We build robots to order for police and army bomb squads, one customer at a time, about 12 a year.
The squads need a tracked bomb disposal robot that works inside buses, trains and buildings while the crew stays at a distance.

1. It passes a clear way of 600 mm. With the arm stowed it is at most 1.6 m long and 1.3 m high.
2. It weighs at most 200 kg, the limit of the squads' loading ramps.
3. It drives at 1.8 km/h or more on the level, climbs and stands on ramps of 25°, and gets over a single step of 200 mm.
4. It handles 5 kg at full reach and 15 kg with the arm drawn in, and reaches 2.6 m above the floor.
5. It can push its gripper at least 650 mm straight in under a rack or between seats. The robot stands still, and no part of the arm rises on the way in or out.
6. It grips objects up to 180 mm wide and can turn them without limit.
7. It stays upright on ground sloping 10° with 5 kg held out to the side at full reach.
8. The operator sees all round, ahead, behind, to both sides at the front and the grip itself, and hears the scene.
9. It works for two hours on a charge, a quarter of that driving. It uses the squads' 24 V chargers and their control station: commands on 433 MHz, video on 1.3 GHz. Battery spaces are ventilated to EN 62485-2.
10. A stop button on the robot, or loss of the radio link, stops all motion. The robot then holds its pose and its load without power.
11. It works in rain and dust, from -10 to 40 °C.
12. We are a machining and sheet-metal shop. We cannot cut or grind gears, and two fitters build each robot.

## Design

**What the loads come to**

Two cases size the arm, both with it straight and level. Drawn in, 15 kg sits 1.55 m from the shoulder; fully out, 5 kg sits 2.31 m away. I estimate 10 kg for each arm link, 7 kg for the hand and 3 kg for the camera head. The moment about the shoulder is then about 440 N m in the first case and 405 in the second. About the elbow it is 215 and 240 N m.

**A narrow hull with the motors upright**

The hull is a welded box of 5052 aluminium, 320 mm wide, with 10 mm sides and a 6 mm belly. Two sealed 12 V, 55 Ah batteries stand on its floor, which keeps 34 kg low.

The traction motors are 247 mm long. Two laid end to end across the stern need 494 mm, and there are only 368 mm between the belts. So each stands upright behind the stern and drives its sprocket through a 15:1 worm set in oil. Motor torque of 3.2 N m x 15 x 0.8 gives 38.4 N m. On the sprocket's 57.3 mm pitch radius that is 670 N a track, or 1,340 N together. A 25° ramp takes 227 kg x 9.81 x sin 25° = 941 N.

The belts are bought, with steel cords and cleats. The two middle wheels on each side ride on sprung trailing arms, which give 28 mm of travel. The gearbox slides in slots of the hull side to tension the belt.

**Getting the nose over a step**

A short pair of front tracks swings about the foremost wheel axle. Those wheels are toothed for both belts, so the front tracks need no motor of their own.

I could tilt them with a worm stage on the pivot. A 38-tooth wheel of module 3 is 120 mm across, and with a 6 mm case wall it would hang 30 mm above the ground, against the belly's 62. A linear actuator from the bow to the idler axle keeps that space clear. Its 4,500 N acts on a lever of at least 69 mm, so it gives 310 N m. At +36° the idler's centre stands 268 mm up, above the 200 mm step.

**Reaching straight in**

Two fixed links could reach 2.6 m if each were 776 mm long. Drawn back 650 mm from straight, though, their elbow would rise about 630 mm above the line of the gripper, and the brief allows no rise. So the upper arm telescopes in two stages of 380 mm, 760 in all. The links are 571.5 and 530 mm, and the tips lie 480 mm beyond the wrist.

The outer section is a 60 x 96 mm profile, and two stock tubes slide in it on acetal pads. Fully out, neighbouring sections still overlap by 141 mm. Two lead screws, one inside the other, move both stages together.

**Keeping the drives out of the arm**

Motors at the joints would be simpler. The elbow and telescope motors weigh 3.7 and 2.3 kg, and at the elbow they would add 34 N m to the shoulder's 440. The shoulder stage gives 0.43 N m x 76 x 0.8 x 38 x 0.46 = 457 N m, rated at 450, so that fails.

All three drives therefore stand side by side on the turret, as like worm stages of 75 mm centres. The left one turns the lower arm. The middle one turns a tube inside the shoulder hub, and by a 12B chain the elbow. The right one turns a shaft inside that tube, and by a 05B chain the telescope. At the elbow's 300 N m peak its chain pulls 300 / 0.0428 = 7.0 kN, against a breaking load of 40. The elbow is rated at 260 N m. The chain takes the elbow's moment straight to the turret, so the shoulder stage is left with about 440 - 215 = 225 N m.

The single-start worms have a lead angle of 4.9° and lock themselves; the motors also have brakes. A crossed roller bearing carries the turret. Its drive gives 150 N m, where a 10° side slope asks for about 80 with the arm out.

**A hand that turns without limit**

A worm stage rated at 75 N m pitches the wrist. The 15 kg load takes 147 N x 0.45 m = 66 N m, which leaves 9 for the hand's own weight. Gripper roll has 14 N m and runs in two 6005 bearings, with a slip ring behind them.

A screw swings two parallelograms, so the jaws stay parallel. They open 2 x 105 x sin 75° = 203 mm. Shut, each presses with 245 N. At a friction of 0.5 on the rubber the pair holds 245 N, against the load's 147. A friction grip should hold twice its load, which takes 294 N a jaw. The drive's short peak of 4,500 N on the screw, against 3,400 rated, gives 245 x 4,500 / 3,400 = 324 N, and the screw then locks itself; whether the slip ring's 3 A is enough for that peak is to be tested, and a larger ring fitted if not.

**Eyes, wires and stopping**

Six cameras cover the views. The main one pans and tilts on a mast at the elbow, with the microphone below it. The gripper's camera rolls with the jaws.

Capsule slip rings pass the wires through turret, wrist and camera pan. At the elbow the cable makes an outside loop with a plug. Inside the telescope it runs through two ducts, one sliding over the other, and turns in a U that travels with the middle section.

The stop button opens the contactor that feeds every drive, and the control board drops the same contactor when the radio link fails. Radios and cameras stay on.

**Making a dozen**

Flat pieces are laser-cut, and gear cases and arm housings are milled from 6061. Shafts are turned, many of the loaded ones from 42CrMo4. Worms and wheels come as matched sets, since the shop cuts no gears. The two grooved arm sections and the main camera's case are extruded to order and sawn; twelve robots use 4.8, 6.3 and 1.6 m a year, so one order of bars lasts for years. Tyres and bumper pads are moulded rubber.

**Building and reaching it again**

The hull is welded and painted first. Then come gearboxes, axles, front frame and belts, and after them electronics and batteries while the hull is open. The turret is built on the front deck and goes in with it. Shoulder box, arm, hand and mast follow, and the battery hatch closes last.

Once the batteries are out, the electronics tray leaves through that hatch with the arm in place. A hatch in the lower arm reaches the elbow chain's turnbuckle, and the belts are tensioned from outside.

**Check against the brief**

1. Size: met. It is 516 mm wide over the sprocket caps, at most 1,454 mm long with the front tracks level, and about 1,180 high.
2. Mass: missed. My estimate by link is 145 + 14 + 38 + 10 + 10 + 7 + 3 = 227 kg. Lithium iron phosphate batteries of equal capacity would save about 20 kg, if the squads' chargers suit them and they are charged above 0 °C; the rest, and the weight of the side supports, must come out of hull, turret and arm.
3. Speed: met, 2.16 km/h (100 rpm x 18 teeth x 20 mm). Ramp: drive force met; standing is estimated good to 30°, to be tested. Step: high enough, grip to be tested.
4. Load: on these estimates 5 kg is within every arm joint's rating, the elbow's by only 20 N m. At 15 kg the wrist is right at its rating, with no margin. Neither is shown until the masses of forearm and hand are worked out from the model; if heavier, they need stronger drives. Both are to be tested. Height: met, 2,908 mm.
5. Straight reach: the stroke is met, 760 mm, and no part rises, as only the telescope moves. With 5 kg out level, pad friction of 0.3 would take an estimated 680 of the 700 N available, so the pads must stay greased, and the loaded push is to be tested.
6. Grip: met, 203 mm, with endless roll.
7. Side slope: missed. I estimate 5° fully out and 14° with the telescope in. To meet 10°, a powered, self-locking support must swing out on each side and fold within the 600 mm way, sized for a 200 kg robot and for the larger moment of 15 kg drawn in; it adds weight to item 2. While the supports are folded, the controller must limit sideways reach, from the joint encoders and a tilt sensor still to be added.
8. Views and sound: met, with one picture sent at a time.
9. Endurance: to be tested. Driving takes 0.5 h x 52 A = 26 Ah and the control supply 5, which leaves 24 nominal for the arm. At this rate and at -10 °C lead batteries give much less, so the balance must be redone from their discharge curves. Charger voltage and radio bands: met; the charger's plug and current and the control station's protocol must be asked of the squads. Ventilation: the openings are met. The area is enough, 8.0 cm² for each opening against 7.4 needed. With both openings in the stern they would be 0.19 m apart, where the standard asks for opposite walls or 2 m between them. So the lower one is in the bow, between the nose plates, and the upper one in the stern. Spark distance: missed. The standard also keeps sparks at least 28.8 x ∛(6 cells x 8 mA/Ah x 55 Ah) = 398 mm from the vent of a 12 V block; the contactor, the fuses and the deck's two switches stand closer and must move, or be proven gas-tight.
10. Stopping: provided in the circuit, to be tested. Holding: missed on gripper roll, which has only its 450:1 gearhead, and planetary gears can be driven backwards. Every other load-bearing axis has a brake or a self-locking drive, to be tested. The roll motor needs a spring-applied brake; for the drive's peak of 18 N m it must hold 18 / 450 = 0.04 N m. Only 13 mm is free behind the motor, so a longer wrist box and the brake's wiring have to be worked out.
11. Weather: seals, gaskets and wipers are fitted; to be tested. Dust through the open hull vents and the hull's inner heat at 40 °C must be worked out.
12. Shop: met, with gears bought, and rubber, extrusions, printed pieces and circuit boards made outside. Building by two fitters: to be tested.

Other points are open. The elbow has about 1.7° of backlash, some 50 mm at the tips fully out. The forearm's weight takes it up except near upright; the squads must say if that will do. The mitre gearbox and the camera head's gearmotors have very little room for their ratings, which the makers must confirm, and the hollow lead screw is a special order. The aerial masts do not fold, and the arm's catch plate has nothing to latch to yet.

The model below still lacks five changes: the lost weight, the side supports with their tilt sensor, the roll brake, switchgear that is safe near the batteries, and a latch for the arm's catch. All five hold up its release.

design.py (build123d, millimetres) builds the pieces and their assembly, and ends with product, the parts list, where each made piece names the folder of its shop programs. Its other words: bodies: what moves as one, the first standing still; joins: how the copies of a body hold; joints: a tree, each at 0 in the pose drawn; stops: copies that meet at the end of a range; loops: pins that close a linkage; couples: gears, screws, belts and cables; springs: their two ends; order: each copy with the way it comes from, and how far; show: about six seconds of the product at work; yearly: how many are made in a year; spec: the ratings, loads, sizes and flows of such a product; drives: what moves each axis; tools: tool points with their payload; harnesses: wires and cables with their ends, holds and runs, cut to length; tolerances: datums, sizes and fits that matter, by piece. Part 1 of 7:

FILE: design.py
"""Tracked bomb disposal robot with tilting front tracks and a telescopic arm."""

import math
from collections import defaultdict
from contextlib import contextmanager
from functools import cache

from build123d import *


X, Y, Z = Vector(1, 0, 0), Vector(0, 1, 0), Vector(0, 0, 1)
ORIGIN = [(0, 0)]
STANDING = (Align.CENTER, Align.CENTER, Align.MIN)


def polar(r, angle, centre=(0, 0)):
    return (centre[0] + r * math.cos(math.radians(angle)), centre[1] + r * math.sin(math.radians(angle)))


def circle_of(d, count, start=0):
    return [polar(d / 2, start + 360 * k / count) for k in range(count)]


def grid(us, vs):
    return [(u, v) for u in us for v in vs]


def both(v):
    return (-v, v)


# ---------------------------------------------------------------- sizes: fits and standard parts
# The front is +x, the right side -y; x = 0 is the rearmost road wheel.
# Every screw and nut gets medium thread locker, which also seals the threads through the hull. Covers, lids and the turret's foot
# are bedded in liquid gasket. The track gears run in oil; the other gear cases, the chains and the slides are greased.
# 42CrMo4 is bought quenched and tempered (yield 750 MPa or more).
LEAD_IN, RUN, K6, PRESS, SLIP, KEY_PLAY = 0.5, 0.06, 0.01, 0.04, 0.04, 0.3
SIDES = {-1: "right", 1: "left"}
PRESSURE_ANGLE, BACKLASH = 20, 0.1
PITCH = {3: 0.5, 4: 0.7, 5: 0.8, 6: 1, 8: 1.25, 10: 1.5, 12: 1.75}
CORE = {3: 2.5, 4: 3.3, 5: 4.2, 6: 5, 8: 6.8, 10: 8.5, 12: 10.2}
CLEAR = {3: 3.4, 4: 4.5, 5: 5.5, 6: 6.6, 8: 9, 10: 11, 12: 12.5, 16: 16.5}
COUNTERBORE = {3: 6.5, 4: 8.2, 5: 9.8, 6: 11, 8: 15}
FINE = 1.5  # pitch of the fine threads on axles, shaft nuts and glands
CAP_HEAD = {3: (5.5, 2.5), 4: (7, 3), 5: (8.5, 4), 6: (10, 5), 8: (13, 6)}  # diameter, key
BUTTON_HEAD = {3: (5.7, 1.65, 2), 4: (7.6, 2.2, 2.5), 5: (9.5, 2.75, 3), 6: (10.5, 3.3, 4), 8: (14, 4.4, 5)}  # diameter, height, key
SUNK_HEAD = 2.24  # ISO 10642: the head's diameter in thread diameters
BEARINGS = {  # bore, outside, width, inner ring's shoulder
    "6001": (12, 28, 8, 17.1), "6004": (20, 42, 12, 27), "6005": (25, 47, 12, 32), "7002": (15, 32, 9, 20.5),
    "32004": (20, 42, 15, 31), "32009": (45, 75, 20, 60), "RB5013": (50, 80, 13, 64)}
KEY_4, KEY_8, KEY_14 = (4, 4, 36, 2.5), (8, 7, 36, 4), (14, 6, 36, 3.5)  # width, height, length, depth in the shaft
WHEEL_HUB, WHEEL_RIM, WHEEL_WEB, HUB_SHIM = 22, 94, 12, 2  # a large worm wheel: half its hub's length, the inside of its rim, its web
WORM_CAP_D, WORM_CAP_T, WORM_CAP_SCREW, WORM_CAP_HOLES = 64, 6, 5, circle_of(52, 4, 45)  # cap and screws take the worm's thrust
# Before coating, each of these pairs is screwed together, has its dowel holes drilled and reamed from the first piece into the second, and stays a pair.
DOWELLED_PAIRS = [("Front deck", "Turret case"), ("Turret plate", "Turret hub"), ("Shoulder housing", "Shoulder hub"), ("Elbow shaft", "Upper arm housing")]
PAIR_DOWEL, PAIR_DOWEL_DEPTH = 8, 12  # the blind holes have room for the reamer's lead

# ---------------------------------------------------------------- sizes: hull
HULL_REAR, HULL_FRONT, HULL_HALF, BELLY_Z, DECK_Z = -52, 658, 160, 62, 372
SIDE_T, BELLY_T, DECK_T, GASKET_T = 10, 6, 8, 2
HULL_IN, HULL_TOP, FLOOR_Z = HULL_HALF - SIDE_T, DECK_Z - DECK_T - GASKET_T, BELLY_Z + BELLY_T
SIDE_Y = HULL_HALF - SIDE_T / 2
BELLY_CHAMFER, BELLY_RADIUS = 42, 10
BELLY_PATH = [(HULL_REAR, HULL_TOP), (HULL_REAR, BELLY_Z + BELLY_CHAMFER), (HULL_REAR + BELLY_CHAMFER, BELLY_Z), (HULL_FRONT, BELLY_Z), (HULL_FRONT, HULL_TOP)]
GASKET_FREE, LIMITER_D, BEAM_X = 3, 7, (253, 269)  # the gasket of closed-cell EPDM sponge is squeezed by a third
FRONT_DECK_T, BOW_BEAM = DECK_T + GASKET_T, (25, 50)
DECK_SPLIT, RIDGE_X, RIDGE_HALF = 262, (270, 345), 138
CLAMP_X, CLAMP_SIDE_HOLES, CLAMP_TOP_HOLES = (108, 313, 615), grid(both(24), [-20]), both(12)
DECK_CORNER_HOLES = grid([-2], both(SIDE_Y))
DECK_HOLES = grid([x + u for x in CLAMP_X for u in CLAMP_TOP_HOLES], both(SIDE_Y)) + DECK_CORNER_HOLES
REAR_DECK_HOLES, FRONT_DECK_HOLES = ([p for p in DECK_HOLES if (p[0] > DECK_SPLIT) == front] for front in (False, True))
DECK_SIDE_HOLES, DECK_BOW_HOLES = grid(range(380, 561, 60), both(SIDE_Y)), grid([641], (*both(55), *both(115)))
RIDGE_HOLES = grid([sum(RIDGE_X) / 2], both(RIDGE_HALF - 12))
CHEEK_REAR, CHEEK_Z, SIDE_BOLTS, STERN_BOLT = -280, (179.5, 300.5), [(-72, 257), (-125, 194)], (-132, 132)
RIB_X, RIB_WIDTH, TENSION_BLOCK_X, TENSION_BOLT = (-183, -52), 20, -122, 150
GRIP_Y = 122
AERIAL_X, AERIAL_Y, AERIAL_TOP, AERIAL_ARM, AERIAL_POST, AERIAL_FOOT = -25, 120, 602, 52, 16, 14
AERIAL_FOOT_HOLES, AERIAL_BOLT_Z = grid([0], both(20)), 52
BATTERY, BATTERY_X, BATTERY_POSTS = (229, 138, 210), 135, grid(both(90), [0])  # 12 V 55 Ah block
HOLD_DOWN_T, HOLD_DOWN_HALF, HOLD_DOWN_HOLES, PRESS_SCREWS = 12, HULL_IN - 1, both(25), grid(both(32), both(100))
BATTERY_ROOM, BATTERY_PAD, BATTERY_CLAMP_T, SIDE_STOP_Z = 2, 3, 3, 160  # the bay takes blocks 2 over or under size
BATTERY_TOP = FLOOR_Z + BATTERY[2]
HOLD_DOWN_Z = BATTERY_TOP + BATTERY_PAD + BATTERY_CLAMP_T + BATTERY_ROOM

# ---------------------------------------------------------------- sizes: running gear
WHEEL_D, TYRE_D, IDLER_D, IDLER_TYRE_D, TYRE_T, TYRE_W, TYRE_STRETCH = 150, 116, 130, 96, 6, 53, 2.2
BELT_W, BELT_TOOTH, BELT_T, CLEAT_H, TOOTH_PITCH, CLEAT_PITCH = 60, 7, 6, 17, 20, 33
BELT_Y, FRONT_BELT_Y = 214, 142
DRUM_Y, IDLER_Y, DRUM_W, DRUM_FLANGE, OUTER_BEARING = 178, 106, 58, 5, 34
WHEEL_GRIP, ROLLER_GRIP, DRUM_POCKET = 0.03, 0.02, 48  # the turning outer rings stay tight in aluminium to 80 C; C3 bearings have the play for it
AXLE_Z = TYRE_D / 2 + BELT_TOOTH + BELT_T + CLEAT_H
SPRUNG_X, PIVOT = (250, 510), (750, 96)
ROLLERS, ROLLER_D, ROLLER_TREAD_D, ROLLER_W = [(18, 271), (590, 271)], 92, 68, 72
SPROCKET, SPROCKET_D, SPROCKET_TEETH = (-226, 240), 108, 18
TWIN_D, TWIN_TEETH, TWIN_RELIEF = 127.7, 21, 20  # the twin wheel meshes with both belts
CORD = BELT_TOOTH + BELT_T / 2
DISC_HOLES, HUB_CAP_HOLES, SPROCKET_HOLES = circle_of(66, 4, 15), circle_of(38, 3, 75), circle_of(70, 6)
SWING, SWING_Y, SWING_T, SWING_ANGLE, SWING_STOP_R = 125, 170, 12, 13, 40
SHOCK_BACK, SHOCK_Z = 99, (72, 239)
SWING_TAIL = (-SWING - SHOCK_BACK, SHOCK_Z[0] - AXLE_Z)
SWING_STOP_AT = polar(SWING_STOP_R, 180 - SWING_ANGLE / 2)
SHOCK_HOLES, SPRING_SEAT = grid(both(24), both(14)), 20
SPRING = {"wire": 3.5, "outer": 34, "active_coils": 14, "free_length": 168, "fitted_length": SHOCK_Z[1] - SHOCK_Z[0] - 2 * SPRING_SEAT}

# ---------------------------------------------------------------- sizes: front tracks
FLIPPER, FLIPPER_ANGLE, FLIPPER_RANGE, FLIPPER_Y, NOSE_Y = 293, 26.5, (-45, 36), 97, 83.5  # the actuator's stroke sets the range
IDLER_AT = polar(FLIPPER, FLIPPER_ANGLE)
IDLER = polar(FLIPPER, FLIPPER_ANGLE, PIVOT)
BRIDGE_X, BRIDGE_Z, BRIDGE_T, EYE_X = (-37, 28), 44, 8, -20  # from the idler axle
IDLER_SLOT, JACK_SCREW = (33, 25.3), 30  # the idler axle is set 4 either way to tension the belts
CROSS_TUBE_AT, TRACK_CAMERA_AT = polar(85, FLIPPER_ANGLE - 7), polar(160, FLIPPER_ANGLE)
ACTUATOR, ACTUATOR_EYE, ACTUATOR_NOSE, ACTUATOR_TUBE = (690, 326), 24, 260, (135, 295)
LUG_Y, LUG_SHIM, NOSE_SHIM, EYE_BUSH = 18.2, 1, 1.5, 24.6  # the shim packs are chosen to suit the weldments
PIN_HEAD_Y = LUG_Y + SIDE_T / 2
PIN_CLIP_Y = PIN_HEAD_Y + LUG_SHIM + 0.1
ACTUATOR_LENGTH = math.dist(ACTUATOR, IDLER)
ACTUATOR_ANGLE = math.degrees(math.atan2(ACTUATOR[1] - IDLER[1], IDLER[0] - ACTUATOR[0]))
MAIN_WHEELS = [(0, AXLE_Z, TYRE_D / 2), (SPRUNG_X[1], AXLE_Z, TYRE_D / 2), (*PIVOT, TWIN_D / 2 - BELT_TOOTH), (*ROLLERS[1], ROLLER_TREAD_D / 2),
               (*ROLLERS[0], ROLLER_TREAD_D / 2), (*SPROCKET, SPROCKET_D / 2 - BELT_TOOTH)]
FRONT_WHEELS = [(0, 0, TWIN_D / 2 - BELT_TOOTH), (FLIPPER, 0, IDLER_TYRE_D / 2)]

# ---------------------------------------------------------------- sizes: traction drives
TRACTION_GEAR = {"module": 3, "teeth": 30, "starts": 2, "worm": 34, "centres": 62, "width": 24}  # lead angle 10, sliding at 2.7 m/s
OIL_PLUG_X = -10
TRACTION_Y, TRACTION_HALF, TRACTION_HIGH, TRACTION_X = 122, 28, 62, (-54, 94)
TRACTION_MOTOR_D, TRACTION_MOTOR_H, MOTOR_GLAND_Z, LANTERN_H = 112, 247, 157, 49
TRACTION_BOLTS, TRACTION_COVER_HOLES, MOTOR_FLANGE_HOLES = grid(both(29), both(50)), grid(both(41), both(41)), circle_of(100, 4, 45)
BUMPER, BUMPER_Y, BUMPER_Z, BUMPER_HOLES, BUMPER_BAR, BUMPER_PAD, REAR_PLATE_T = (82, 27), 108, 42, both(11), 26, 23, 4
REAR_COVER_T, REAR_COVER_HOLES = 16, grid(both(74), [17])

# ---------------------------------------------------------------- sizes: turret and shoulder box
# At 450 N m the flanks have 510 MPa and the roots 56 MPa of shear (DIN 3996), where aluminium bronze bears 660 and 128.
ARM_GEAR = {"module": 3, "teeth": 38, "starts": 1, "worm": 35, "centres": 75, "width": 28}  # self-locking
TELESCOPE_GEAR, WHEEL_SQUARE = {**ARM_GEAR, "starts": 2}, 25.5
ELBOW_HUB, THRUST_RING, THRUST_RING_HOLES = 20.5, (70, 3), circle_of(58, 4, 45)  # a shim pack centres the elbow's wheel
WORM_HALF, WORM_SHOULDER, MOTOR_FACE = 85, 66, 95
TURRET_X, TURRET_D, TURRET_WORM_Z, TURRET_BEARING_Z, PLATE_Z, PLATE_T = 468, 150, 408, 437, 470, 15
TURRET_FOOT_HOLES, TURRET_FOOT_DOWELS = [polar(69.5, a) for a in range(90, 271, 45)] + grid([96], both(62)), grid([30], both(66))
SLEW_INNER_HOLES, SLEW_OUTER_HOLES = circle_of(65, 8, 22.5), circle_of(105, 8, 22.5)  # crossed roller bearing RU85
SHOULDER, CASE_W, CASE_TOP, CASE_CHIN = (625, 567), 78, 103, 54
CASE_Y = {"telescope": -111, "elbow": -33, "shoulder": 45}
BOX_Y = (CASE_Y["telescope"] - CASE_W / 2, CASE_Y["shoulder"] + CASE_W / 2)
CASE_BOTTOM = PLATE_Z + PLATE_T - SHOULDER[1]
CASE_COVER_HOLES, CASE_FOOT_HOLES, CASE_TOP_HOLES = circle_of(141, 6, 30), grid((-68, 42), [0]), grid(both(55), [-30])
TURRET_DOWELS, CASE_DOWEL_X = circle_of(78, 2, 90), -13
CASE_SPIGOT, CRANK_HOLES, CRANK_LID_HOLES = 132, circle_of(56, 4, 25), circle_of(29, 3, 80)
CASE_RECESS, SPIGOT_RELIEF = 5, 0.3  # a cover bears on its flange alone: its spigot ends short of the recess's floor
BACK_PLATE_T, BACK_PLATE_TOP, BACK_PLATE_HOLES = 2, 38, grid(both(22), (-65, 26))
LARGE_MOTOR = {"head": (60, 84), "motor": (70, 101), "brake": (74, 67)}  # diameter, length
SMALL_MOTOR = {"head": (52, 62), "motor": (60, 90), "brake": (72, 53)}
SHIELD, BRAKE_FLAT, TERMINAL_BOX = 10, 33, (28, 36, 52)
TURRET_MOTOR_AT, TURRET_MOTOR_L, TURRET_BRAKE = (60, -24, 38), 108, (74, 54)
MOTOR_PROP, MOTOR_PROP_TOP = (357, -MOTOR_FACE - TURRET_MOTOR_AT[2]), TURRET_WORM_Z - TURRET_MOTOR_AT[1] - BRAKE_FLAT

# ---------------------------------------------------------------- sizes: arm
LOWER_ARM, LOWER_ANGLE, LOWER_Y, LOWER_PROFILE = 571.5, 22.5, 124, (56, 120)  # 30 pitches of the elbow chain
END_R, END_LENGTH, TONGUE, END_FLOOR, END_COVER_T, PROFILE_WALL = 66, 85, 60, -16, 4, 4
TONGUE_SEAT = (49, 113, 6.5, TONGUE + 0.5)  # width, height, corner, depth: milled into both ends of the raw 48 x 112 bore
END_COVER_HOLES, CHAIN_WAY = [polar(59, a) for a in (90, 150, 210, 270)] + grid([75], both(56.2)), 52
HUB_CIRCLE = 72
HUB_DOWELS, ELBOW_DOWELS = circle_of(HUB_CIRCLE, 4, LOWER_ANGLE), [polar(41, a) for a in (85, 282)]  # they carry the torque
TONGUE_HOLES, HUB_HOLES, RETAINER_HOLES = grid((100, 132), both(18)), circle_of(HUB_CIRCLE, 8), circle_of(90, 8)
HUB_SUNK, RETAINER_D, RETAINER_T = 2.5, 102, 5
CHAIN_HEX, LARGE_HUB, SMALL_HUB = 26, (-8.5, 5.5), (-9, 3.6)
SMALL_HEX = 10  # at the telescope's 9.2 N m the sprockets' flats bear 44 MPa, the mitre's 61, and the worm wheel's key 32
HEX_PLAY, SQUARE_PLAY, MITRE_PLAY = 0.06, 0.1, 0.14  # across flats: in the sprockets, the elbow's worm wheel and the mitre gearbox
FLAT_PLACE = {"milled": 0.02, "bought": 0.04}  # play on the elbow's flats is backlash of the arm, so each is held to this either way
ELBOW_CHAIN = {"pitch": 19.05, "teeth": 14, "roller": 12.07, "inside": 11.68, "outside": 25.2, "plate": 16, "y": 122}  # ISO 606 12B-1, heavy
TELESCOPE_CHAIN = {"pitch": 8, "teeth": 23, "roller": 5, "inside": 3, "outside": 8.6, "plate": 7.1, "y": 140.5}  # ISO 606 05B-1
# It travels only 149, so a turnbuckle in its upper strand, which is slack with the arm folded, takes up 32: 2.8 % of both strands.
TURNBUCKLE_X, TURNBUCKLE_PITCHES = 218, 7
CHAIN_HATCH, HATCH_T, HATCH_HOLES = (80, 38, 6), 2, grid(both(47), [0])  # the spanner's way to it: length, width, corner
UPPER_ARM, UPPER_ANGLE, UPPER_Y, UPPER_HALF, UPPER_R, UPPER_END = 530, 1, 44, 34, 53, 73
ELBOW = polar(LOWER_ARM, 180 - LOWER_ANGLE, SHOULDER)
ELBOW_BOLTS, ELBOW_CAP_HOLES = [polar(41, a) for a in range(105, 226, 30)], [polar(47, a) for a in (80, 180, 280)]
SOCKET_HOLES, MITRE_HOLES, CAP_SOCKET = grid((32, 60), [0]), grid(both(8), [0]), (41.5, 0, 14)
SECTIONS = {  # width, height, wall, corner, from, to; fully out they overlap by 141. The two inner ones are stock tube
    "outer": (60, 96, 4, 6.5, 17, 538), "middle": (40, 80, 2.5, 0.5, 17, 552), "inner": (30, 70, 2, 0.5, 31, 556)}
STROKE, SCREW_Y, SCREW_LEAD, NUT_HOLES, SCREW_PIN_X = 380, 2, 20, grid([0], both(17)), 21  # for each of two stages
YOKE_X, ANCHOR_X = {"middle": (17, 31), "inner": (53, 65)}, (488, 504)
KEEPER_X, GUARD_X, GUARD_D = (43, 50), (83, 492), 19
YOKE_SCREWS = {"middle": grid([25], both(17)), "inner": grid((59, 498), both(17))}
TAIL_X, MOUTH_X, WIPER_X = {"middle": 33, "inner": 43}, {"outer": 526, "middle": 540}, {"outer": 476, "middle": 490}
SLIDES = {"middle": {"in": "outer", "pad": 32, "button": 16, "peg": 8, "z": 31.5}, "inner": {"in": "middle", "pad": 26, "button": 12, "peg": 7, "z": 29}}
BUTTON_PLAY = 0.2  # on each side, as the buttons run between raw tubes
PAD_L, PAD_PEGS, PAD_PLAY = 24, both(8), 0.1  # the pads are faced to suit the tubes as delivered
STOP_X = {"outer": TAIL_X["middle"] + STROKE + SLIDES["middle"]["button"] / 2, "middle": TAIL_X["inner"] + STROKE + PAD_L}
STOP_SCREWS, GREASE_SCREW, CATCH_X = grid([453], both(37)), (92, -37), (278, 309)
BAND_X, REED_X, GROOVE_Z = (225, 260), 236, 31
BARREL_Y, BARREL, BARREL_NOSE, BAND_EAR = -37.5, (10, 44), (8, 10, 1), 4  # diameter, length; and the pitch of the threaded nose
MAGNETS, OUT_MAGNET_X = grid([REED_X], both(GROOVE_Z)), 60  # two for closed, and one on the far side for fully out
LOOP_Y, LOOP_Z, LOOP_HOLE = -9.6, 29, 4.2  # where the inner yoke grips the cable's U
DUCT_AT, DUCT_WALL = (-8, -28), 0.5  # the cable runs up to its U in two tubes, one sliding over the other
DUCTS = {"fixed": (6, 7, 437), "sliding": (8, 17, 459)}  # diameter, from, to; fully out they overlap by 40
SHOE_Y, SHOE_FOOT, SHOE_R, SHOE_TOP = (-11.7, -8.7), 12, 20, 25
PLUG_PLAY, PLUG_SHIM = 0.5, (50, 9, 0.48)  # what goes into a raw tube is 1 under its bore; the wrist's shims are peeled to suit
NOSE_X, NOSE_R, NOSE_HOLES = 467, 50, circle_of(70, 6)
NOSE_MOUTH, NOSE_LAND = 42.5, 1.5  # half the height of the guard's opening, and the land in which its lips end
WRIST_NECK, WRIST_BOLTS, WRIST_DOWELS, ANCHOR_BOLTS = (26, 22), grid(both(17), both(16)), grid(both(19), [0]), grid([0], both(25))
WRIST_DOWEL_ZONE = 0.012  # the position of the wrist's dowel holes, in housing and shaft
WRIST_SLOT = (UPPER_ARM - WRIST_NECK[0] - 1, WRIST_NECK[1] + 0.5, 4.2)  # start, half width, corner

# ---------------------------------------------------------------- sizes: hand (x along the gripper)
HAND_Y, HAND_ANGLE, HAND_LENGTH = 192, 178, 480
WRIST_GEAR = {"module": 2, "teeth": 30, "starts": 1, "worm": 23, "centres": 41, "width": 18}  # at 75 N m: flanks 515 MPa, roots 42
KEY_8_SHORT = (8, 7, 28, 4)
PITCH_Y, PITCH_CASE_Y, PITCH_HALF, PITCH_HUB = -72, (-104, -38), 46, 17
PITCH_CASE_HOLES, SMALL_CAP_HOLES = grid(both(39), [-12]) + grid(both(26), [32]), circle_of(40, 4, 45)
PITCH_JOURNAL, PITCH_SEAT, PITCH_SHOULDER, PITCH_ADAPTER_D = *BEARINGS["7002"][:2], 34, 50
HAND_BOX = ((-50, 140), (-38, 30), (-28, 78))
HAND_FLOOR, HAND_POCKET = -32, ((-45, 96), (-22, 70))
HAND_LID_HOLES = grid((-38, 30), (-25, 74)) + grid([118], (-21, 40))
HAND_MOTOR, HAND_MOTOR_HOLES = (36, 90), circle_of(28, 4, 45)
ROLL_MOTOR_D, ROLL_MOTOR_HOLES, ROLL_SHAFT, ROLL_KEY, ROLL_SOCKET = 42, circle_of(35, 4, 45), 12, 4, 17
BULKHEAD_X, BULKHEAD_T, BULKHEAD_HOLES, SLIP_RING_HOLES = 58, 8, both(12), grid(both(25.5), [0])
ROLL_BEARINGS, SLEEVE_X, SLEEVE_D, SLEEVE_BORE = (100, 128), (145, 250), 54, 48
SLEEVE_ANGLES, ROLL_WIRES = range(0, 360, 60), {"motor": (-9, 0), "camera": (0, -9)}
WRIST_RING, RING_STEM, RING_STRAP_T, RING_STRAP_HOLES = (7, 37), (5, 42), 1, grid(both(26), [0])  # along the wrist shaft; the stem's diameter and end
CRANK_PIN, GUIDE_PIN, LINK, LINK_T, JAW_ANGLE, PALM_HALF = (295, 30), (329, 9), 105, 4, 75, 15
TAIL = polar(19, -90 - JAW_ANGLE / 2)
JAW_PAD, ROLL_RETAINER_T, ROLL_RETAINER_HOLES = (60, 3), 2, grid(both(24), both(22))
THRUST, PALM_NOSE = (2, 2.3), GUIDE_PIN[0] - 9  # a plate and a needle bearing on each side of the palm's nose take the screw's thrust
PALM_END = GUIDE_PIN[0] + 9
JAW_SCREW_SHOULDER, JAW_SCREW_NUT = PALM_NOSE - sum(THRUST) - SLEEVE_X[1], PALM_END + sum(THRUST) - SLEEVE_X[1]

# ---------------------------------------------------------------- sizes: cameras
CAMERA_L, CAMERA_HOLES, LAMP_X, BRACKET_T, BRACKET_HALF = 66, grid([0], both(18)), 24, 4, 36
CAMERA_LIP, WINDOW_T, CAMERA_GASKET = CAMERA_L - 4, 2, (1, 0.8)  # the gasket, free and squeezed
CAMERA_BORES = {"Lens": (ORIGIN, 22, 18), "Lamp": (grid(both(LAMP_X), [0]), 18, 15)}  # places, bore, opening
FRONT_CAMERA_X, FRONT_CAMERA_TILT, FRONT_CAMERA_UP, FRONT_BRACKET_HOLES = 683, 17, 52, grid([-38], both(26))
REAR_CAMERA_X, REAR_CAMERA_TILT, REAR_CAMERA_UP, REAR_BRACKET_HOLES = 274, 15, 33, grid([-41], both(8))
BRAKE_HOLES = grid(both(8), [20])
GRIP_CAMERA_AT, GRIP_CAMERA_TOE, SADDLE_X, SADDLE_FOOT, SADDLE_HOLES, SADDLE_WIRE = (172, -78), 10, (154, 200), 36, grid((182, 194), [0]), (162, 6.5)
MAST_X, RAIL_T, MAST_FLANGE_Z, POST, POST_TOP, HEAD_Z = 28, 5, 118, 36, 170, 234
POST_HOLES = grid(both(23), both(14))
STRUT_HOLES, STRUT_SEAT, BEARING_PLATE_T = grid((100, 158), both(12)), 7, 1.5
HEAD_HALF, HEAD_FLOOR, HEAD_WALL = (56, 26, 58), -46, 14
HEAD_LID_HOLES = grid(both(49), [-14]) + grid(both(25), [46])
SERVO, SERVO_HOLES = (46, 28, 18), grid(both(19), [0])
HEAD_FACET, HEAD_FACET_ANGLE, HEAD_PLUG_Y, HEAD_CABLE_Y, HEAD_VENT = (-HEAD_HALF[0], -22), 25, -12, 7, (6, 2)
CAMERA_TILT, MAIN_CASE, MAIN_CASE_X, MAIN_CASE_Z, NECK_UNDER = 12, (52, 56), (-68, 66), 119, 65
MAIN_CASE_HOLES, NECK_HOLES, MAIN_LAMP_AT = grid(both(21), both(23)), grid(both(10), [0]), (39, -13)
MAIN_LAMP_HOLES, LAMP_WIRE_X, MICROPHONE_X, PLUG_L, CAMERA_PLUG, CAMERA_PLUG_ANGLE = (-52, -12), 6, 44, 42, (-23, -3), 63

# ---------------------------------------------------------------- sizes: electrics
STOP_AT, SWITCH_AT, CAMERA_GLAND, TURRET_GLAND = (414, 120), (448, 120), (604, 40), (372, -45)
MOTOR_GLANDS, BOW_GLANDS, AERIAL_SOCKETS = grid(both(50), [130]), [(-50, 215), (50, 215), (70, 290)], grid(both(105), [270])
BNC_THREAD, BNC_PITCH, BNC_MOUTHS = 12.7, 0.907, (-23, 15)  # a BNC bulkhead adapter, 1/2-28 UNEF
CHARGE_AT, BOW_VENT, STERN_VENT, VENT_THREAD, VENT_BORE = (0, 140), (0, 145), (116, 332), 40, 32
CONTROLLER, CONTROLLER_Z, CONTROLLER_HOLES = (40, 140, 120), 295, grid(both(76), both(50))
FUSE_Y, CONTACTOR_Y, SWITCHGEAR_HOLES = -60, 60, both(32)
TRAY_X, TRAY_HALF, TRAY_T, MOUNT_H = (270, 625), 136, 4, 15
TRAY_FEET, TRAY_Z = grid((282, 612), both(20)), FLOOR_Z + MOUNT_H + TRAY_T
BOARD_T, SPACER = 1.6, 8
DRIVE_BOARD, DRIVE_BOARD_AT = (160, 90), grid([356], both(84))
CONTROL_BOARD, CONTROL_BOARD_AT = (110, 140), (545, 0)
HAND_BOARD, HAND_BOARD_AT = (126, 42), (26, 46)
SMALL_BUSH, CLIP_T, CLIP_REACH = 9, 1, 13
TRAY_CLIP, OUTRIGGER_HOLES, OUTRIGGER_CLIP = (408, CLIP_REACH), grid([528], (48, 72)), (552, 150)
ARM_CLIPS, ELBOW_CLIP, UPPER_CLIP = grid((110, 230, 350, 465), [CLIP_REACH]), (122, 2), (120, -16)  # the last two: angle, y
PITCH_CABLE_AT, TUBE_CLIP_Y = (86, 12), 50 + CLIP_REACH
RADIO, RADIO_AT, RADIO_HOLES = (90, 50, 24), grid([560], both(106)), grid(both(51), [0])
TURRET_RING, TURRET_RING_HOLES, TURRET_STUB = (32, 100), circle_of(58, 3, 90), PLATE_Z + PLATE_T + 2 - HULL_TOP
PAN_RING_Z, PAN_STEM_TOP = (MAST_FLANGE_Z + 6, POST_TOP - 12), POST_TOP + 18 + SERVO[2]

# Bought units
TRACTION_UNIT = "DC motor 24 V 500 W 1500 rpm with spring brake and encoder"
ACTUATOR_UNIT = "two-stage telescopic lead screw actuator 24 V 4500 N 15 mm/s, 300 closed, stroke 215, self-locking, with RS-485 position and end switches"
TURRET_UNIT = "geared DC motor 24 V 100 W 3000 rpm with angle gearhead 39:1, brake and batteryless multiturn absolute encoder, RS-485"
ARM_UNIT = "geared DC motor 24 V 170 W 3800 rpm with planetary gearhead 76:1, brake and batteryless multiturn absolute encoder, RS-485"
TELESCOPE_UNIT = "geared DC motor 24 V 100 W 5800 rpm with gearhead 5:1, brake and batteryless multiturn absolute encoder, RS-485"
MITRE_UNIT = "mitre gearbox 1:1, 12 N m, with a bored output for 2 kN of thrust"
SCREW_UNITS = ("high-helix lead screw 10 x 20 with keyway and bronze flange nut", "hollow high-helix lead screw 16 x 20 with collar, key and bronze flange nut")
PITCH_UNIT = "geared DC motor 24 V 50 W, planetary 46:1, with batteryless multiturn absolute encoder, RS-485"
ROLL_UNIT = "geared DC motor 24 V 20 W, planetary 42 mm 450:1 for 15 N m, with encoder"
JAW_UNIT = "geared DC motor 24 V 50 W, planetary 33:1, with encoder"
HEAD_UNIT = "worm-geared DC motor 24 V 5 W 600:1 with hollow shaft, magnetic absolute encoder and CAN driver"
SLIP_RING_UNIT = "through-bore slip ring 20 mm, 2 x 3 A and 7 x 1 A"
WRIST_RING_UNIT = "capsule slip ring 12.4 x 30 with 5 mm stem, 2 x 4 A and 6 x 1 A"
TURRET_RING_UNIT = "capsule slip ring 32 x 100 with flange and M40 socket, 6 x 10 A and 39 x 3 A"
PAN_RING_UNIT = "capsule slip ring 16 x 34 with 6 mm stem, 12 x 2 A"

# ---------------------------------------------------------------- the boards' sockets, pin by pin
POWER_PORT, CAN_PORT = ["GND", "+24V"], ["GND", "CANH", "CANL"]
NODE_PORT = ["NODE24", *CAN_PORT]
PANEL_PORT, COIL_PORT = ["+24V", "ON24", "ON24", "SAFE24"], ["SAFE24", "COIL"]
COMMAND_PORT, VIDEO_PORT = ["RADIO12", "GND", "TXD", "RXD"], ["RADIO12", "GND", "VIDEO", "AUDIO"]
MAIN_CAMERA_PORT, END_PORT = ["MAST12", "GND", "VIDEO5", "ZOOM", "AUDIO", "LAMPS"], ["END1", "END2", "GND"]
ARM_PORT = [*MAIN_CAMERA_PORT, "+12V", "GND", "VIDEO6", *END_PORT]
GRIP_CAMERA_PORT, ENCODER_PORT = ["+12V", "CAMGND", "VIDEO6"], ["+5V", "GND", "DATA+", "DATA-"]
HAND_PORT = [*NODE_PORT, *GRIP_CAMERA_PORT]


def motor_port(k):
    return [f"M{k}A", "BRAKE24", f"BRAKE{k}", f"M{k}B", *ENCODER_PORT]


def hand_motor_port(k):
    return [f"H{k}A", f"H{k}B", *(ENCODER_PORT if k == 3 else ["+5V", "GND", f"HENC{k}A", f"HENC{k}B"])]


def camera_port(k):
    return ["+12V", "GND", f"VIDEO{k}"]


# ---------------------------------------------------------------- features

def at_x(x, spots):
    return [(x, y, z) for y, z in spots]


def at_y(y, spots):
    return [(x, y, z) for x, z in spots]


def at_z(z, spots=ORIGIN):
    return [(x, y, z) for x, y in spots]


def frame(origin, z=Z, x=None):
    z = Vector(z)
    return Location(Plane(origin, x_dir=x or (Y if abs(z.X) > 0.9 else X), z_dir=z))


def drilled(d, points, out, depth):
    """Holes into a face that looks toward out."""
    with Locations(*[frame(p, -out) for p in points]):
        Cylinder(d / 2, depth, align=STANDING, mode=Mode.SUBTRACT)


def tapped(m, points, out, depth):
    """Blind threads; the core hole runs on past them."""
    drilled(m, points, out, depth)
    drilled(CORE[m], points, out, depth + 2 * PITCH[m])


def counterbored(m, points, out, sunk, depth):
    drilled(CLEAR[m], points, out, depth)
    drilled(COUNTERBORE[m], points, out, sunk)


def countersunk(m, points, out, depth):
    drilled(CLEAR[m], points, out, depth)
    with Locations(*[frame(p, -out) for p in points]):
        Cone(SUNK_HEAD * m / 2, m / 2, (SUNK_HEAD - 1) * m / 2, align=STANDING, mode=Mode.SUBTRACT)


def seat(d, points, out, depth):
    """Bores with a lead-in."""
    drilled(d, points, out, depth)
    with Locations(*[frame(p, -out) for p in points]):
        Cone(d / 2 + LEAD_IN, d / 2, LEAD_IN, align=STANDING, mode=Mode.SUBTRACT)


def boss(d, points, out, height):
    with Locations(*[frame(p, out) for p in points]):
        Cylinder(d / 2, height, align=STANDING)


def block(xs, ys, zs, radius=0, along=Axis.Z, mode=Mode.ADD):
    """A block between limits, its edges along one axis rounded."""
    solid = Solid.make_box(xs[1] - xs[0], ys[1] - ys[0], zs[1] - zs[0], Plane((xs[0], ys[0], zs[0])))
    add(solid.fillet(radius, solid.edges().filter_by(along)) if radius else solid, mode=mode)


def pocket(xs, ys, zs, radius=0, along=Axis.Z):
    block(xs, ys, zs, radius, along, Mode.SUBTRACT)


def outline(*corners):
    """A face through corners (x, y) or (x, y, radius)."""
    with BuildSketch() as sketch:
        points = [c[:2] for c in corners]
        turning = sum(a[0] * b[1] - a[1] * b[0] for a, b in zip(points, points[1:] + points[:1]))
        Polygon(*(points if turning > 0 else points[::-1]), align=None)
        for c in corners:
            if len(c) == 3:
                fillet(sketch.vertices().sort_by_distance((*c[:2], 0))[0], c[2])
    return sketch.sketch


def slab(sketch, z0, z1, mode=Mode.ADD, plane=Plane.XY):
    extrude(plane.offset(z0) * sketch, z1 - z0, dir=plane.z_dir, mode=mode)


def turned(outside, inside=None, lead=LEAD_IN):
    """A revolve about Z. Both lists run z, d, z, d ... z; a pair of diameters is a cone. Outer corners get a lead-in."""
    def steps(row):
        for z0, d, z1 in zip(row[::2], row[1::2], row[2::2]):
            d0, d1 = d if isinstance(d, tuple) else (d, d)
            yield from (Vector(d0 / 2, z0), Vector(d1 / 2, z1))
    rim = [*steps(outside), *reversed([*steps(inside or (outside[0], 0, outside[-1]))])]
    rim = [p for p, q in zip(rim, rim[1:] + rim[:1]) if (p - q).length > 1e-6]
    points = []
    for a, p, b in zip(rim[-1:] + rim, rim, rim[1:] + rim[:1]):
        u, v = (p - a).normalized(), (b - p).normalized()
        broken = lead and p.X > 0 and u.cross(v).Z > 0.99 and min((p - a).length, (b - p).length) > 2.4 * lead
        points += [p - u * lead, p + v * lead] if broken else [p]
    revolve(Plane.XZ * Face(Wire.make_polygon(points)), Axis.Z)


def keyseat(d, key, z, twin=False):
    """The seat of a key (width, height, length, depth in the shaft) on the +x side of a shaft; its twin lies opposite."""
    width, _, length, depth = key
    with BuildSketch() as slot:
        with Locations((0, z)):
            SlotOverall(length, width, rotation=90)
    slab(slot.sketch, d / 2 - depth, d, Mode.SUBTRACT, Plane.YZ)
    if twin:
        slab(slot.sketch, -d, depth - d / 2, Mode.SUBTRACT, Plane.YZ)


def keyway(d, key, z0, z1, twin=False):
    width, height, _, depth = key
    roof = d / 2 - depth + height + KEY_PLAY
    pocket((-roof if twin else 0, roof), both(width / 2), (z0, z1))


def worm_thread(gear, length):
    """Cuts a right-hand thread about Z; a gap faces +x at z = 0."""
    pitch, r, flank = math.pi * gear["module"], gear["worm"] / 2, math.tan(math.radians(PRESSURE_ANGLE))
    half, lead = lambda h: pitch / 4 + h * flank, pitch * gear["starts"]
    low, high = -1.25 * gear["module"], gear["module"] + 0.1
    groove = Face(Wire.make_polygon([(r + low, 0, -half(low)), (r + high, 0, -half(high)), (r + high, 0, half(high)), (r + low, 0, half(low))]))
    one_turn = Solid.sweep(groove, Wire([Edge.make_helix(lead, lead, r)]), is_frenet=True)
    turns = math.ceil(length / 2 / pitch + 0.5)
    for k in range(1 - turns - gear["starts"], turns):
        add(Pos(0, 0, k * pitch) * one_turn, mode=Mode.SUBTRACT, clean=False)


@cache
def wheel_rim(module, teeth, starts, worm, centres, width):
    """A throated rim, its flanks as the worm generates them; a tooth points along +x at z = 0."""
    r, crest, slope = module * teeth / 2, worm / 2 + 1.2 * module, math.tan(math.radians(PRESSURE_ANGLE))

    def flank(q, z, s):
        """How far round, either way, the thread sweeps a gap at radius q."""
        span, swept = math.acos(min((centres - math.sqrt(crest ** 2 - z ** 2)) / q, 1)), []
        for turn in (span * k / 20 for k in range(-20, 21)):
            u = centres - q * math.cos(turn)
            half = (math.pi / 2 + BACKLASH) * module / 2 - (math.hypot(u, z) - worm / 2) * slope
            swept.append(s * (turn - (q * math.sin(turn) - starts * module / 2 * math.atan2(z, u)) / r) + half / r)
        return q, s * math.degrees(max(swept))

    def section(z):
        root = centres - math.sqrt(crest ** 2 - z ** 2)
        tip = centres - math.sqrt(max((worm / 2 - module) ** 2 - z ** 2, (worm / 2 - 1.3 * module) ** 2))
        fall, rise = ([flank(root + (tip - root) * k / 3, z, s) for k in range(4)[::s]] for s in SIDES)
        rows = [[(*polar(q, a + 360 * (k + 0.5) / teeth), z) for q, a in row] for k in range(teeth) for row in (fall, rise)]
        return Wire([e for row, then in zip(rows, rows[1:] + rows[:1]) for e in (Edge.make_spline(row), Edge.make_line(row[-1], then[0]))])

    return Solid.make_loft([section(width * k / 4) for k in range(-2, 3)])


def wrap(wheels, off=0):
    """The closed line round wheels (x, y, r), listed anticlockwise, at a distance off."""
    touches = []
    for (x0, y0, r0), (x1, y1, r1) in zip(wheels, wheels[1:] + wheels[:1]):
        touches.append(math.degrees(math.atan2(y1 - y0, x1 - x0) - math.acos((r0 - r1) / math.hypot(x1 - x0, y1 - y0))))
    edges = []
    for k, (x, y, r) in enumerate(wheels):
        come, go, (x1, y1, r1) = touches[k - 1], touches[k], wheels[(k + 1) % len(wheels)]
        edges.append(Edge.make_three_point_arc(*[polar(r + off, a, (x, y)) for a in (come, come + (go - come) % 360 / 2, go)]))
        edges.append(Edge.make_line(polar(r + off, go, (x, y)), polar(r1 + off, go, (x1, y1))))
    return Wire(edges)


def band(wheels, inner, outer):
    return Face(wrap(wheels, outer), [wrap(wheels, inner)])


def stations(line, pitch, first=None):
    """Evenly spaced places along a closed line; their y points inward."""
    count, start = round(line.length / pitch), line.param_at_point(first) if first else 0
    ways = [(line.position_at(t), line.tangent_at(t)) for t in ((start + k / count) % 1 for k in range(count))]
    return [Location(p, math.degrees(math.atan2(t.Y, t.X))) for p, t in ways]


# ---------------------------------------------------------------- standard parts

def hexagon(flats):
    with BuildSketch() as sketch:
        RegularPolygon(flats / 2, 6, major_radius=False)
    return sketch.sketch


def make_cap_screw(m, length):
    head, key = CAP_HEAD[m]
    with BuildPart() as screw:
        turned((-length, m, 0, head, m), lead=0)
        slab(hexagon(key), 0.45 * m, m, Mode.SUBTRACT)
    return screw.part


def make_button_screw(m, length):
    head, height, key = BUTTON_HEAD[m]
    with BuildPart() as screw:
        turned((-length, m, 0, head, 0.25 * height, (head, 0.5 * head), height), lead=0)
        slab(hexagon(key), 0.4 * height, height, Mode.SUBTRACT)
    return screw.part


def make_sunk_screw(m, length):
    with BuildPart() as screw:
        turned((-length, m, (1 - SUNK_HEAD) * m / 2, (m, SUNK_HEAD * m), 0), lead=0)
        slab(hexagon(BUTTON_HEAD[m][2]), -0.4 * m, 0, Mode.SUBTRACT)
    return screw.part


def make_set_screw(m, length):
    with BuildPart() as screw:
        turned((-length, m, 0))
        slab(hexagon(m / 2), -m / 2, 0, Mode.SUBTRACT)
    return screw.part


def make_hex_bolt(length):
    with BuildPart() as bolt:
        turned((-length, 8, 0), lead=0)
        slab(hexagon(13), 0, 5.3)
    return bolt.part


def make_nut(m, flats, height):
    with BuildPart() as nut:
        slab(hexagon(flats), 0, height)
        drilled(m, at_z(height), Z, height)
    return nut.part


def make_ring(bore, outside, length):
    with BuildPart() as ring:
        turned((0, outside, length), (0, bore, length), lead=0)
    return ring.part


def make_dowel(d, length):
    with BuildPart() as pin:
        turned((0, d, length), lead=d / 10)
    return pin.part


def make_shaft_nut(m, outside, height):
    with BuildPart() as nut:
        turned((0, outside, height), (0, m, height), lead=0)
        with PolarLocations(outside / 2, 4):
            Box(4, 5, 3 * height, mode=Mode.SUBTRACT)
    return nut.part


def make_inner_ring(name):
    bore, _, width, shoulder = BEARINGS[name]
    with BuildPart() as ring:
        turned((0, shoulder, width), (0, bore, width), lead=0)
    return ring.part


def make_outer_ring(name):
    bore, outside, width, shoulder = BEARINGS[name]
    lip = outside - 0.8 * (shoulder - bore)
    with BuildPart() as ring:
        turned((0, outside, width), (0, lip, 0.3, shoulder + 0.1, width - 0.3, lip, width), lead=0)
    return ring.part


def make_key(key):
    width, height, length, _ = key
    with BuildPart() as piece:
        with BuildSketch(Plane.YZ):
            SlotOverall(length, width, rotation=90)
        extrude(amount=height)
    return piece.part


def make_clip(groove, outside, thickness, gap):
    with BuildPart() as clip:
        turned((0, outside, thickness), (0, groove, thickness), lead=0)
        pocket((-outside, 0), both(gap / 2), (0, thickness))
    return clip.part


def make_seal(shaft, outside, width):
    with BuildPart() as seal:
        turned((0, outside, width), (0, outside - 4, width - 2, shaft + 0.04, width), lead=0)
    return seal.part


def flanged_bush(bore, outside, length, flange):
    with BuildPart() as bush:
        turned((-flange, outside + 8, 0, outside + PRESS, length), (-flange, bore, length))
    return bush.part


def plain_bush(bore, outside, length):
    with BuildPart() as bush:
        turned((0, outside + PRESS, length), (0, bore, length))
    return bush.part


def worm(gear, journal, shoulder, ends, thread_length, shaft, socket, key):
    """A worm between two journals; the upper end takes the motor's keyed shaft."""
    tip, neck = gear["worm"] + 2 * gear["module"], gear["worm"] - 2.5 * gear["module"] - 0.25
    half = thread_length / 2
    with BuildPart() as piece:
        turned((ends[0], journal + K6, -shoulder, neck, -half, tip, half, neck, shoulder, journal + K6, ends[1]), (ends[0], 0, ends[1] - socket, shaft, ends[1]))
        pocket((0, motor_key_roof(shaft, key)), both(key / 2), (ends[1] - socket, ends[1]))
        worm_thread(gear, thread_length)
    return piece.part


def motor_key_roof(shaft, key):
    return shaft / 2 + 0.4 * key + KEY_PLAY


def motor_keyway(width, outside, end, socket):
    """An open slot through a socket's +x wall."""
    with BuildSketch() as slot:
        with Locations((0, end)):
            SlotOverall(2 * socket - 2, width, rotation=90)
    slab(slot.sketch, 0, outside, Mode.SUBTRACT, Plane.YZ)


def worm_wheel(gear, bore, hub, key=None, half=WHEEL_HUB, webbed=False, twin=False):
    with BuildPart() as wheel:
        add(wheel_rim(**gear), clean=False)
        if webbed:
            for s in SIDES:
                drilled(WHEEL_RIM, at_z(s * half), Z * s, half - WHEEL_WEB / 2)
        turned((-half, hub, half))
        for s in SIDES:
            seat(bore, at_z(s * half), Z * s, half)
        if key:
            keyway(bore, key, -half, half, twin)
        else:
            pocket(both(bore / 2), both(bore / 2), both(half), 4)
    return wheel.part


def hull_of(*circles):
    """The face that a string round circles (x, y, r), listed anticlockwise, encloses."""
    return Face(wrap(list(circles)))


def strip(path, thickness, radius):
    """The section of a bent strip; the metal lies left of the path."""
    points = [Vector(p) for p in path]
    ways = [(b - a).normalized() for a, b in zip(points, points[1:])]
    near, far = [], []
    for p, u, v in zip(points, ways[:1] + ways, ways + ways[-1:]):
        q = p + Z.cross(u + v) * (thickness / (1 + u.dot(v)))
        turn = u.cross(v).Z
        radii = [(), ()] if abs(turn) < 1e-6 else [(radius + thickness,), (radius,)][::1 if turn > 0 else -1]
        near.append((p.X, p.Y, *radii[0]))
        far.append((q.X, q.Y, *radii[1]))
    return outline(*near, *far[::-1])


def across(sketch, y0, y1, mode=Mode.ADD):
    """Extrudes a side view (x, z) from y0 to y1."""
    slab(sketch, -y1, -y0, mode, Plane.XZ)


def lengthwise(sketch, x0, x1, mode=Mode.ADD):
    """Extrudes an end view (y, z) from x0 to x1."""
    slab(sketch, x0, x1, mode, Plane.YZ)

# ---------------------------------------------------------------- hull

def make_hull_side():
    face = SIDE_T / 2
    with BuildPart() as side:
        across(outline(BELLY_PATH[0], (HULL_REAR, CHEEK_Z[1], 10), (CHEEK_REAR, CHEEK_Z[1], 6), (CHEEK_REAR, CHEEK_Z[0], 6), (HULL_REAR, CHEEK_Z[0], 10),
                       *[(*p, BELLY_RADIUS + BELLY_T) for p in BELLY_PATH[1:-1]], BELLY_PATH[-1]), -face, face)
        with BuildSketch(Plane.XZ):  # the gearbox slides in these slots to tension the belt
            with Locations(SPROCKET):
                SlotOverall(73, 61)
                with Locations(*TRACTION_BOLTS):
                    SlotOverall(21, 9)
        extrude(amount=face, both=True, mode=Mode.SUBTRACT)
        drilled(16, at_y(face, [(0, AXLE_Z)]), Y, SIDE_T)
        drilled(12, at_y(face, ROLLERS + [(x + SWING, AXLE_Z) for x in SPRUNG_X]), Y, SIDE_T)
        drilled(5, at_y(face, [(x - SHOCK_BACK + u, SHOCK_Z[1] + v) for x in SPRUNG_X for u, v in SHOCK_HOLES]), Y, SIDE_T)
        drilled(12, at_y(face, [(x + SWING + SWING_STOP_AT[0], AXLE_Z + SWING_STOP_AT[1]) for x in SPRUNG_X]), Y, SIDE_T)
        drilled(6, at_y(face, [(x + u, DECK_Z + v) for x in CLAMP_X for u, v in CLAMP_SIDE_HOLES]), Y, SIDE_T)
        drilled(CLEAR[6], at_y(face, [(BATTERY_X + u, HOLD_DOWN_Z + HOLD_DOWN_T / 2) for u in HOLD_DOWN_HOLES]), Y, SIDE_T)
        drilled(6, at_y(face, SIDE_BOLTS), Y, SIDE_T)
        tapped(5, [(x, 0, HULL_TOP) for x, y in DECK_HOLES + DECK_SIDE_HOLES if y > 0], Z, 17)
    return side.part


def make_belly():
    with BuildPart() as belly:
        across(strip(BELLY_PATH, BELLY_T, BELLY_RADIUS), -HULL_IN, HULL_IN)
        drilled(20, at_x(HULL_REAR, MOTOR_GLANDS + [CHARGE_AT]), -X, BELLY_T)
        drilled(VENT_THREAD + 0.5, at_x(HULL_REAR, [STERN_VENT]), -X, BELLY_T)
        drilled(VENT_THREAD + 0.5, at_x(HULL_FRONT, [BOW_VENT]), X, BELLY_T)
        drilled(BNC_THREAD + 0.3, at_x(HULL_REAR, AERIAL_SOCKETS), -X, BELLY_T)
        drilled(6, at_x(HULL_REAR, [STERN_BOLT]), -X, BELLY_T)
        drilled(12, at_x(HULL_FRONT, BOW_GLANDS), X, BELLY_T)
        drilled(4, at_x(HULL_REAR, [(y, CONTROLLER_Z + z) for y, z in CONTROLLER_HOLES]), -X, BELLY_T)
        drilled(6, at_z(BELLY_Z, TRAY_FEET), -Z, BELLY_T)
    return belly.part


def make_nose_plate():
    back = HULL_FRONT - PIVOT[0]
    with BuildPart() as plate:
        across(outline((back, -16), (-20, -30), (30, -30, 22), (30, 30, 22), (back, 100)), *both(SIDE_T / 2))
        drilled(25, [(0, SIDE_T / 2, 0)], Y, SIDE_T)
        drilled(5, [(30, 0, 0)], X, 30)
    return plate.part


def make_actuator_lug():
    back = HULL_FRONT - ACTUATOR[0]
    with BuildPart() as lug:
        across(outline((back, -26), (18, -16, 14), (18, 16, 14), (back, 26)), *both(SIDE_T / 2))
        drilled(10, [(0, SIDE_T / 2, 0)], Y, SIDE_T)
    return lug.part


def make_cheek_rib():
    with BuildPart() as rib:
        block(RIB_X, both(RIB_WIDTH / 2), (0, BELLY_T))
    return rib.part


def make_tension_block():
    with BuildPart() as piece:
        block(both(8), both(RIB_WIDTH / 2), both(25))
        drilled(8, [(8, 0, 0)], X, 16)
    return piece.part


def make_battery_stop():
    with BuildPart() as bar:
        block(both(5), both(110), (0, 15))
    return bar.part


def make_deck_gasket():  # under the battery hatch
    with BuildPart() as gasket:
        block((HULL_REAR, DECK_SPLIT), both(HULL_HALF), (0, GASKET_FREE))
        pocket((HULL_REAR + 8, BEAM_X[0]), both(HULL_IN - 2), (0, GASKET_FREE), 4)
        drilled(LIMITER_D - 0.2, at_z(GASKET_FREE, REAR_DECK_HOLES), Z, GASKET_FREE)
    return gasket.part


def make_deck_beam():  # carries the gasket under the seam of the decks
    with BuildPart() as beam:
        block(BEAM_X, both(HULL_IN), (-14, 0))
    return beam.part


def make_bow_beam():  # takes the actuator's 4500 N to the sides at 55 MPa, and carries the front deck
    with BuildPart() as beam:
        block((HULL_FRONT - BELLY_T - BOW_BEAM[0], HULL_FRONT - BELLY_T), both(HULL_IN), (-BOW_BEAM[1], 0))
        tapped(5, at_z(0, DECK_BOW_HOLES), Z, 17)
        u, v = CLAMP_SIDE_HOLES[1]
        for s in SIDES:  # room for the tips of the front clamps' screws
            with Locations(frame((CLAMP_X[2] + u, s * (HULL_IN - 5), FRONT_DECK_T + v), -Y * s)):
                Cylinder(4.5, 5, align=(Align.CENTER, Align.CENTER, Align.MAX), mode=Mode.SUBTRACT)
                Cone(4.5, 0, 2.7, align=STANDING, mode=Mode.SUBTRACT)
    return beam.part


def make_rear_deck():
    with BuildPart() as deck:
        block((HULL_REAR, DECK_SPLIT - 0.5), both(HULL_HALF), (-DECK_T, 0), 2)
        drilled(CLEAR[5], at_z(0, REAR_DECK_HOLES), Z, DECK_T)
        drilled(5, at_z(0, [(AERIAL_X, y + v) for y in both(AERIAL_Y) for _, v in AERIAL_FOOT_HOLES]), Z, DECK_T)
    return deck.part


def make_front_deck():
    """It carries the arm, and is screwed metal to metal onto the sides and the bow beam."""
    t = FRONT_DECK_T
    on_turret = lambda spots: at_z(0, [(TURRET_X + x, y) for x, y in spots])
    with BuildPart() as deck:
        block((DECK_SPLIT, HULL_FRONT), both(HULL_HALF), (-t, 0), 2)
        drilled(CLEAR[5], at_z(0, FRONT_DECK_HOLES), Z, t)
        countersunk(5, at_z(0, DECK_SIDE_HOLES + DECK_BOW_HOLES), Z, t)
        drilled(TURRET_RING[0] + 0.5, on_turret(ORIGIN), Z, t)
        drilled(CLEAR[6], on_turret(TURRET_FOOT_HOLES), Z, t)
        drilled(PAIR_DOWEL, on_turret(TURRET_FOOT_DOWELS), Z, t)
        drilled(22.3, at_z(0, [STOP_AT]), Z, t)
        drilled(CLEAR[12], at_z(0, [SWITCH_AT]), Z, t)
        drilled(12, at_z(0, [CAMERA_GLAND, TURRET_GLAND]), Z, t)
        drilled(5, at_z(0, RIDGE_HOLES), Z, t)
        drilled(6, at_z(0, [MOTOR_PROP]), Z, t)
        drilled(4, on_turret(TURRET_RING_HOLES) + at_z(0, [(FRONT_CAMERA_X + x, y) for x, y in FRONT_BRACKET_HOLES]), Z, t)
    return deck.part


def make_deck_ridge():
    with BuildPart() as ridge:
        lengthwise(outline((-RIDGE_HALF, 0), (RIDGE_HALF, 0), (RIDGE_HALF, 7), (50, 22, 100), (-50, 22, 100), (-RIDGE_HALF, 7)), *RIDGE_X)
        counterbored(5, at_z(22, RIDGE_HOLES), Z, 16, 22)
    return ridge.part


def make_deck_grip():
    with BuildPart() as grip:
        across(outline((-33, 0), (33, 0), (33, 20, 2), (-33, 20, 2)), *both(BELLY_T / 2))
    return grip.part


def make_deck_clamp():
    with BuildPart() as clamp:
        lengthwise(outline((0, 0), (-20, 0), (-20, 6), (6, 6, 2), (6, -32), (0, -32)), -33, 33)
        lengthwise(outline((0, 6), (10, 6, 5), (10, -32), (0, -32)), -15, 15)
        drilled(CLEAR[6], at_y(6, CLAMP_SIDE_HOLES), Y, 6)
        drilled(CLEAR[5], at_z(6, grid(CLAMP_TOP_HOLES, [-SIDE_T / 2])), Z, 6)
    return clamp.part


def make_battery_hold_down():
    with BuildPart() as plate:
        block(both(40), both(HOLD_DOWN_HALF), (0, HOLD_DOWN_T), 2)
        for s in SIDES:
            tapped(6, at_y(s * HOLD_DOWN_HALF, grid(HOLD_DOWN_HOLES, [HOLD_DOWN_T / 2])), Y * s, 14)
        drilled(5, at_z(HOLD_DOWN_T, grid(SWITCHGEAR_HOLES, (FUSE_Y, CONTACTOR_Y))), Z, HOLD_DOWN_T)
        drilled(6, at_z(HOLD_DOWN_T, PRESS_SCREWS), Z, HOLD_DOWN_T)
    return plate.part


def make_battery_clamp(thickness=BATTERY_CLAMP_T):
    with BuildPart() as plate:
        block(both(40), both(115), (0, thickness), 4)
    return plate.part


def make_battery_pad():
    return make_battery_clamp(BATTERY_PAD)


def make_aerial_foot():
    with BuildPart() as foot:
        block(both(AERIAL_POST / 2), both(30), (0, AERIAL_FOOT))
        drilled(CLEAR[5], at_z(AERIAL_FOOT, AERIAL_FOOT_HOLES), Z, AERIAL_FOOT)
    return foot.part


def make_aerial_cheek():
    with BuildPart() as cheek:
        lengthwise(outline((-30, 6), (30, 6), (30, 42, 4), (0, 108, 7), (-30, 42, 4)), -1.5, 1.5)
        for s in SIDES:
            lengthwise(outline((s * 10, 42, 1.5), (s * 24, 42, 1.5), (s * 10, 74, 1.5)), -1.5, 1.5, Mode.SUBTRACT)
        drilled(CLEAR[6], [(1.5, 0, AERIAL_BOLT_Z)], X, 3)
    return cheek.part


def make_aerial_post():  # welded upright between its cheeks
    with BuildPart() as post:
        block(both(AERIAL_POST / 2), both(AERIAL_POST / 2), (AERIAL_FOOT, AERIAL_TOP - DECK_Z))
        pocket(both(6.5), both(6.5), (0, AERIAL_TOP))
        drilled(CLEAR[6], [(AERIAL_POST / 2, 0, AERIAL_BOLT_Z)], X, AERIAL_POST)
    return post.part


def make_aerial_plate():
    with BuildPart() as plate:
        block((-AERIAL_ARM - 12, 9), both(11), (0, 3), 2)
        drilled(CLEAR[12], [(-AERIAL_ARM, 0, 3)], Z, 3)
    return plate.part


def make_command_aerial():
    with BuildPart() as aerial:
        turned((-11, 12, 0, 20, 12, (17, 14), 45, (12, 10), 105, 2.5, 265), lead=0)
    return aerial.part


def make_video_aerial():
    with BuildPart() as aerial:
        turned((-11, 12, 0, 22, 6, (22, 6), 24, 5, 40, 2, 152, 5, 158), lead=0)
    return aerial.part


def make_aerial_socket():  # in the stern
    inside, outside = BNC_MOUTHS
    with BuildPart() as socket:
        turned((inside, 9.6, -11, BNC_THREAD, 0, 17.5, 3, 9.6, outside), lead=0)
    return socket.part


# ---------------------------------------------------------------- running gear

MAIN_TEETH = stations(wrap(MAIN_WHEELS, CORD), TOOTH_PITCH, polar(MAIN_WHEELS[-1][2] + CORD, 180, SPROCKET))
TWIN_TOOTH = min((p.position - Vector(PIVOT) for p in MAIN_TEETH), key=lambda v: (v - Vector(polar(TWIN_D / 2, 30))).length)
TWIN_ANGLE = math.degrees(math.atan2(TWIN_TOOTH.Y, TWIN_TOOTH.X))
FRONT_TEETH = stations(wrap(FRONT_WHEELS, CORD), TOOTH_PITCH, polar(FRONT_WHEELS[0][2] + CORD, TWIN_ANGLE - FLIPPER_ANGLE + 180 - 180 / TWIN_TEETH))


def belt(wheels, teeth):
    """A timing belt with steel cords, its teeth inside and cleats outside, as it lies on its wheels."""
    half = BELT_T / 2
    tooth = outline((-4.5, 2), (4.5, 2), (2.5, CORD), (-2.5, CORD))
    cleat = outline((-10, 0), (10, 0), (14, -half - CLEAT_H), (-14, -half - CLEAT_H))
    with BuildPart() as piece:
        with BuildSketch(Plane.XZ):
            add(band(wheels, BELT_TOOTH, BELT_TOOTH + BELT_T))
            with Locations(*teeth):
                add(tooth)
            with Locations(*stations(wrap(wheels, CORD), CLEAT_PITCH)):
                add(cleat)
            add(Face(wrap(wheels, CORD + half + CLEAT_H)), mode=Mode.INTERSECT)
        extrude(amount=BELT_W / 2, both=True)
    return piece.part
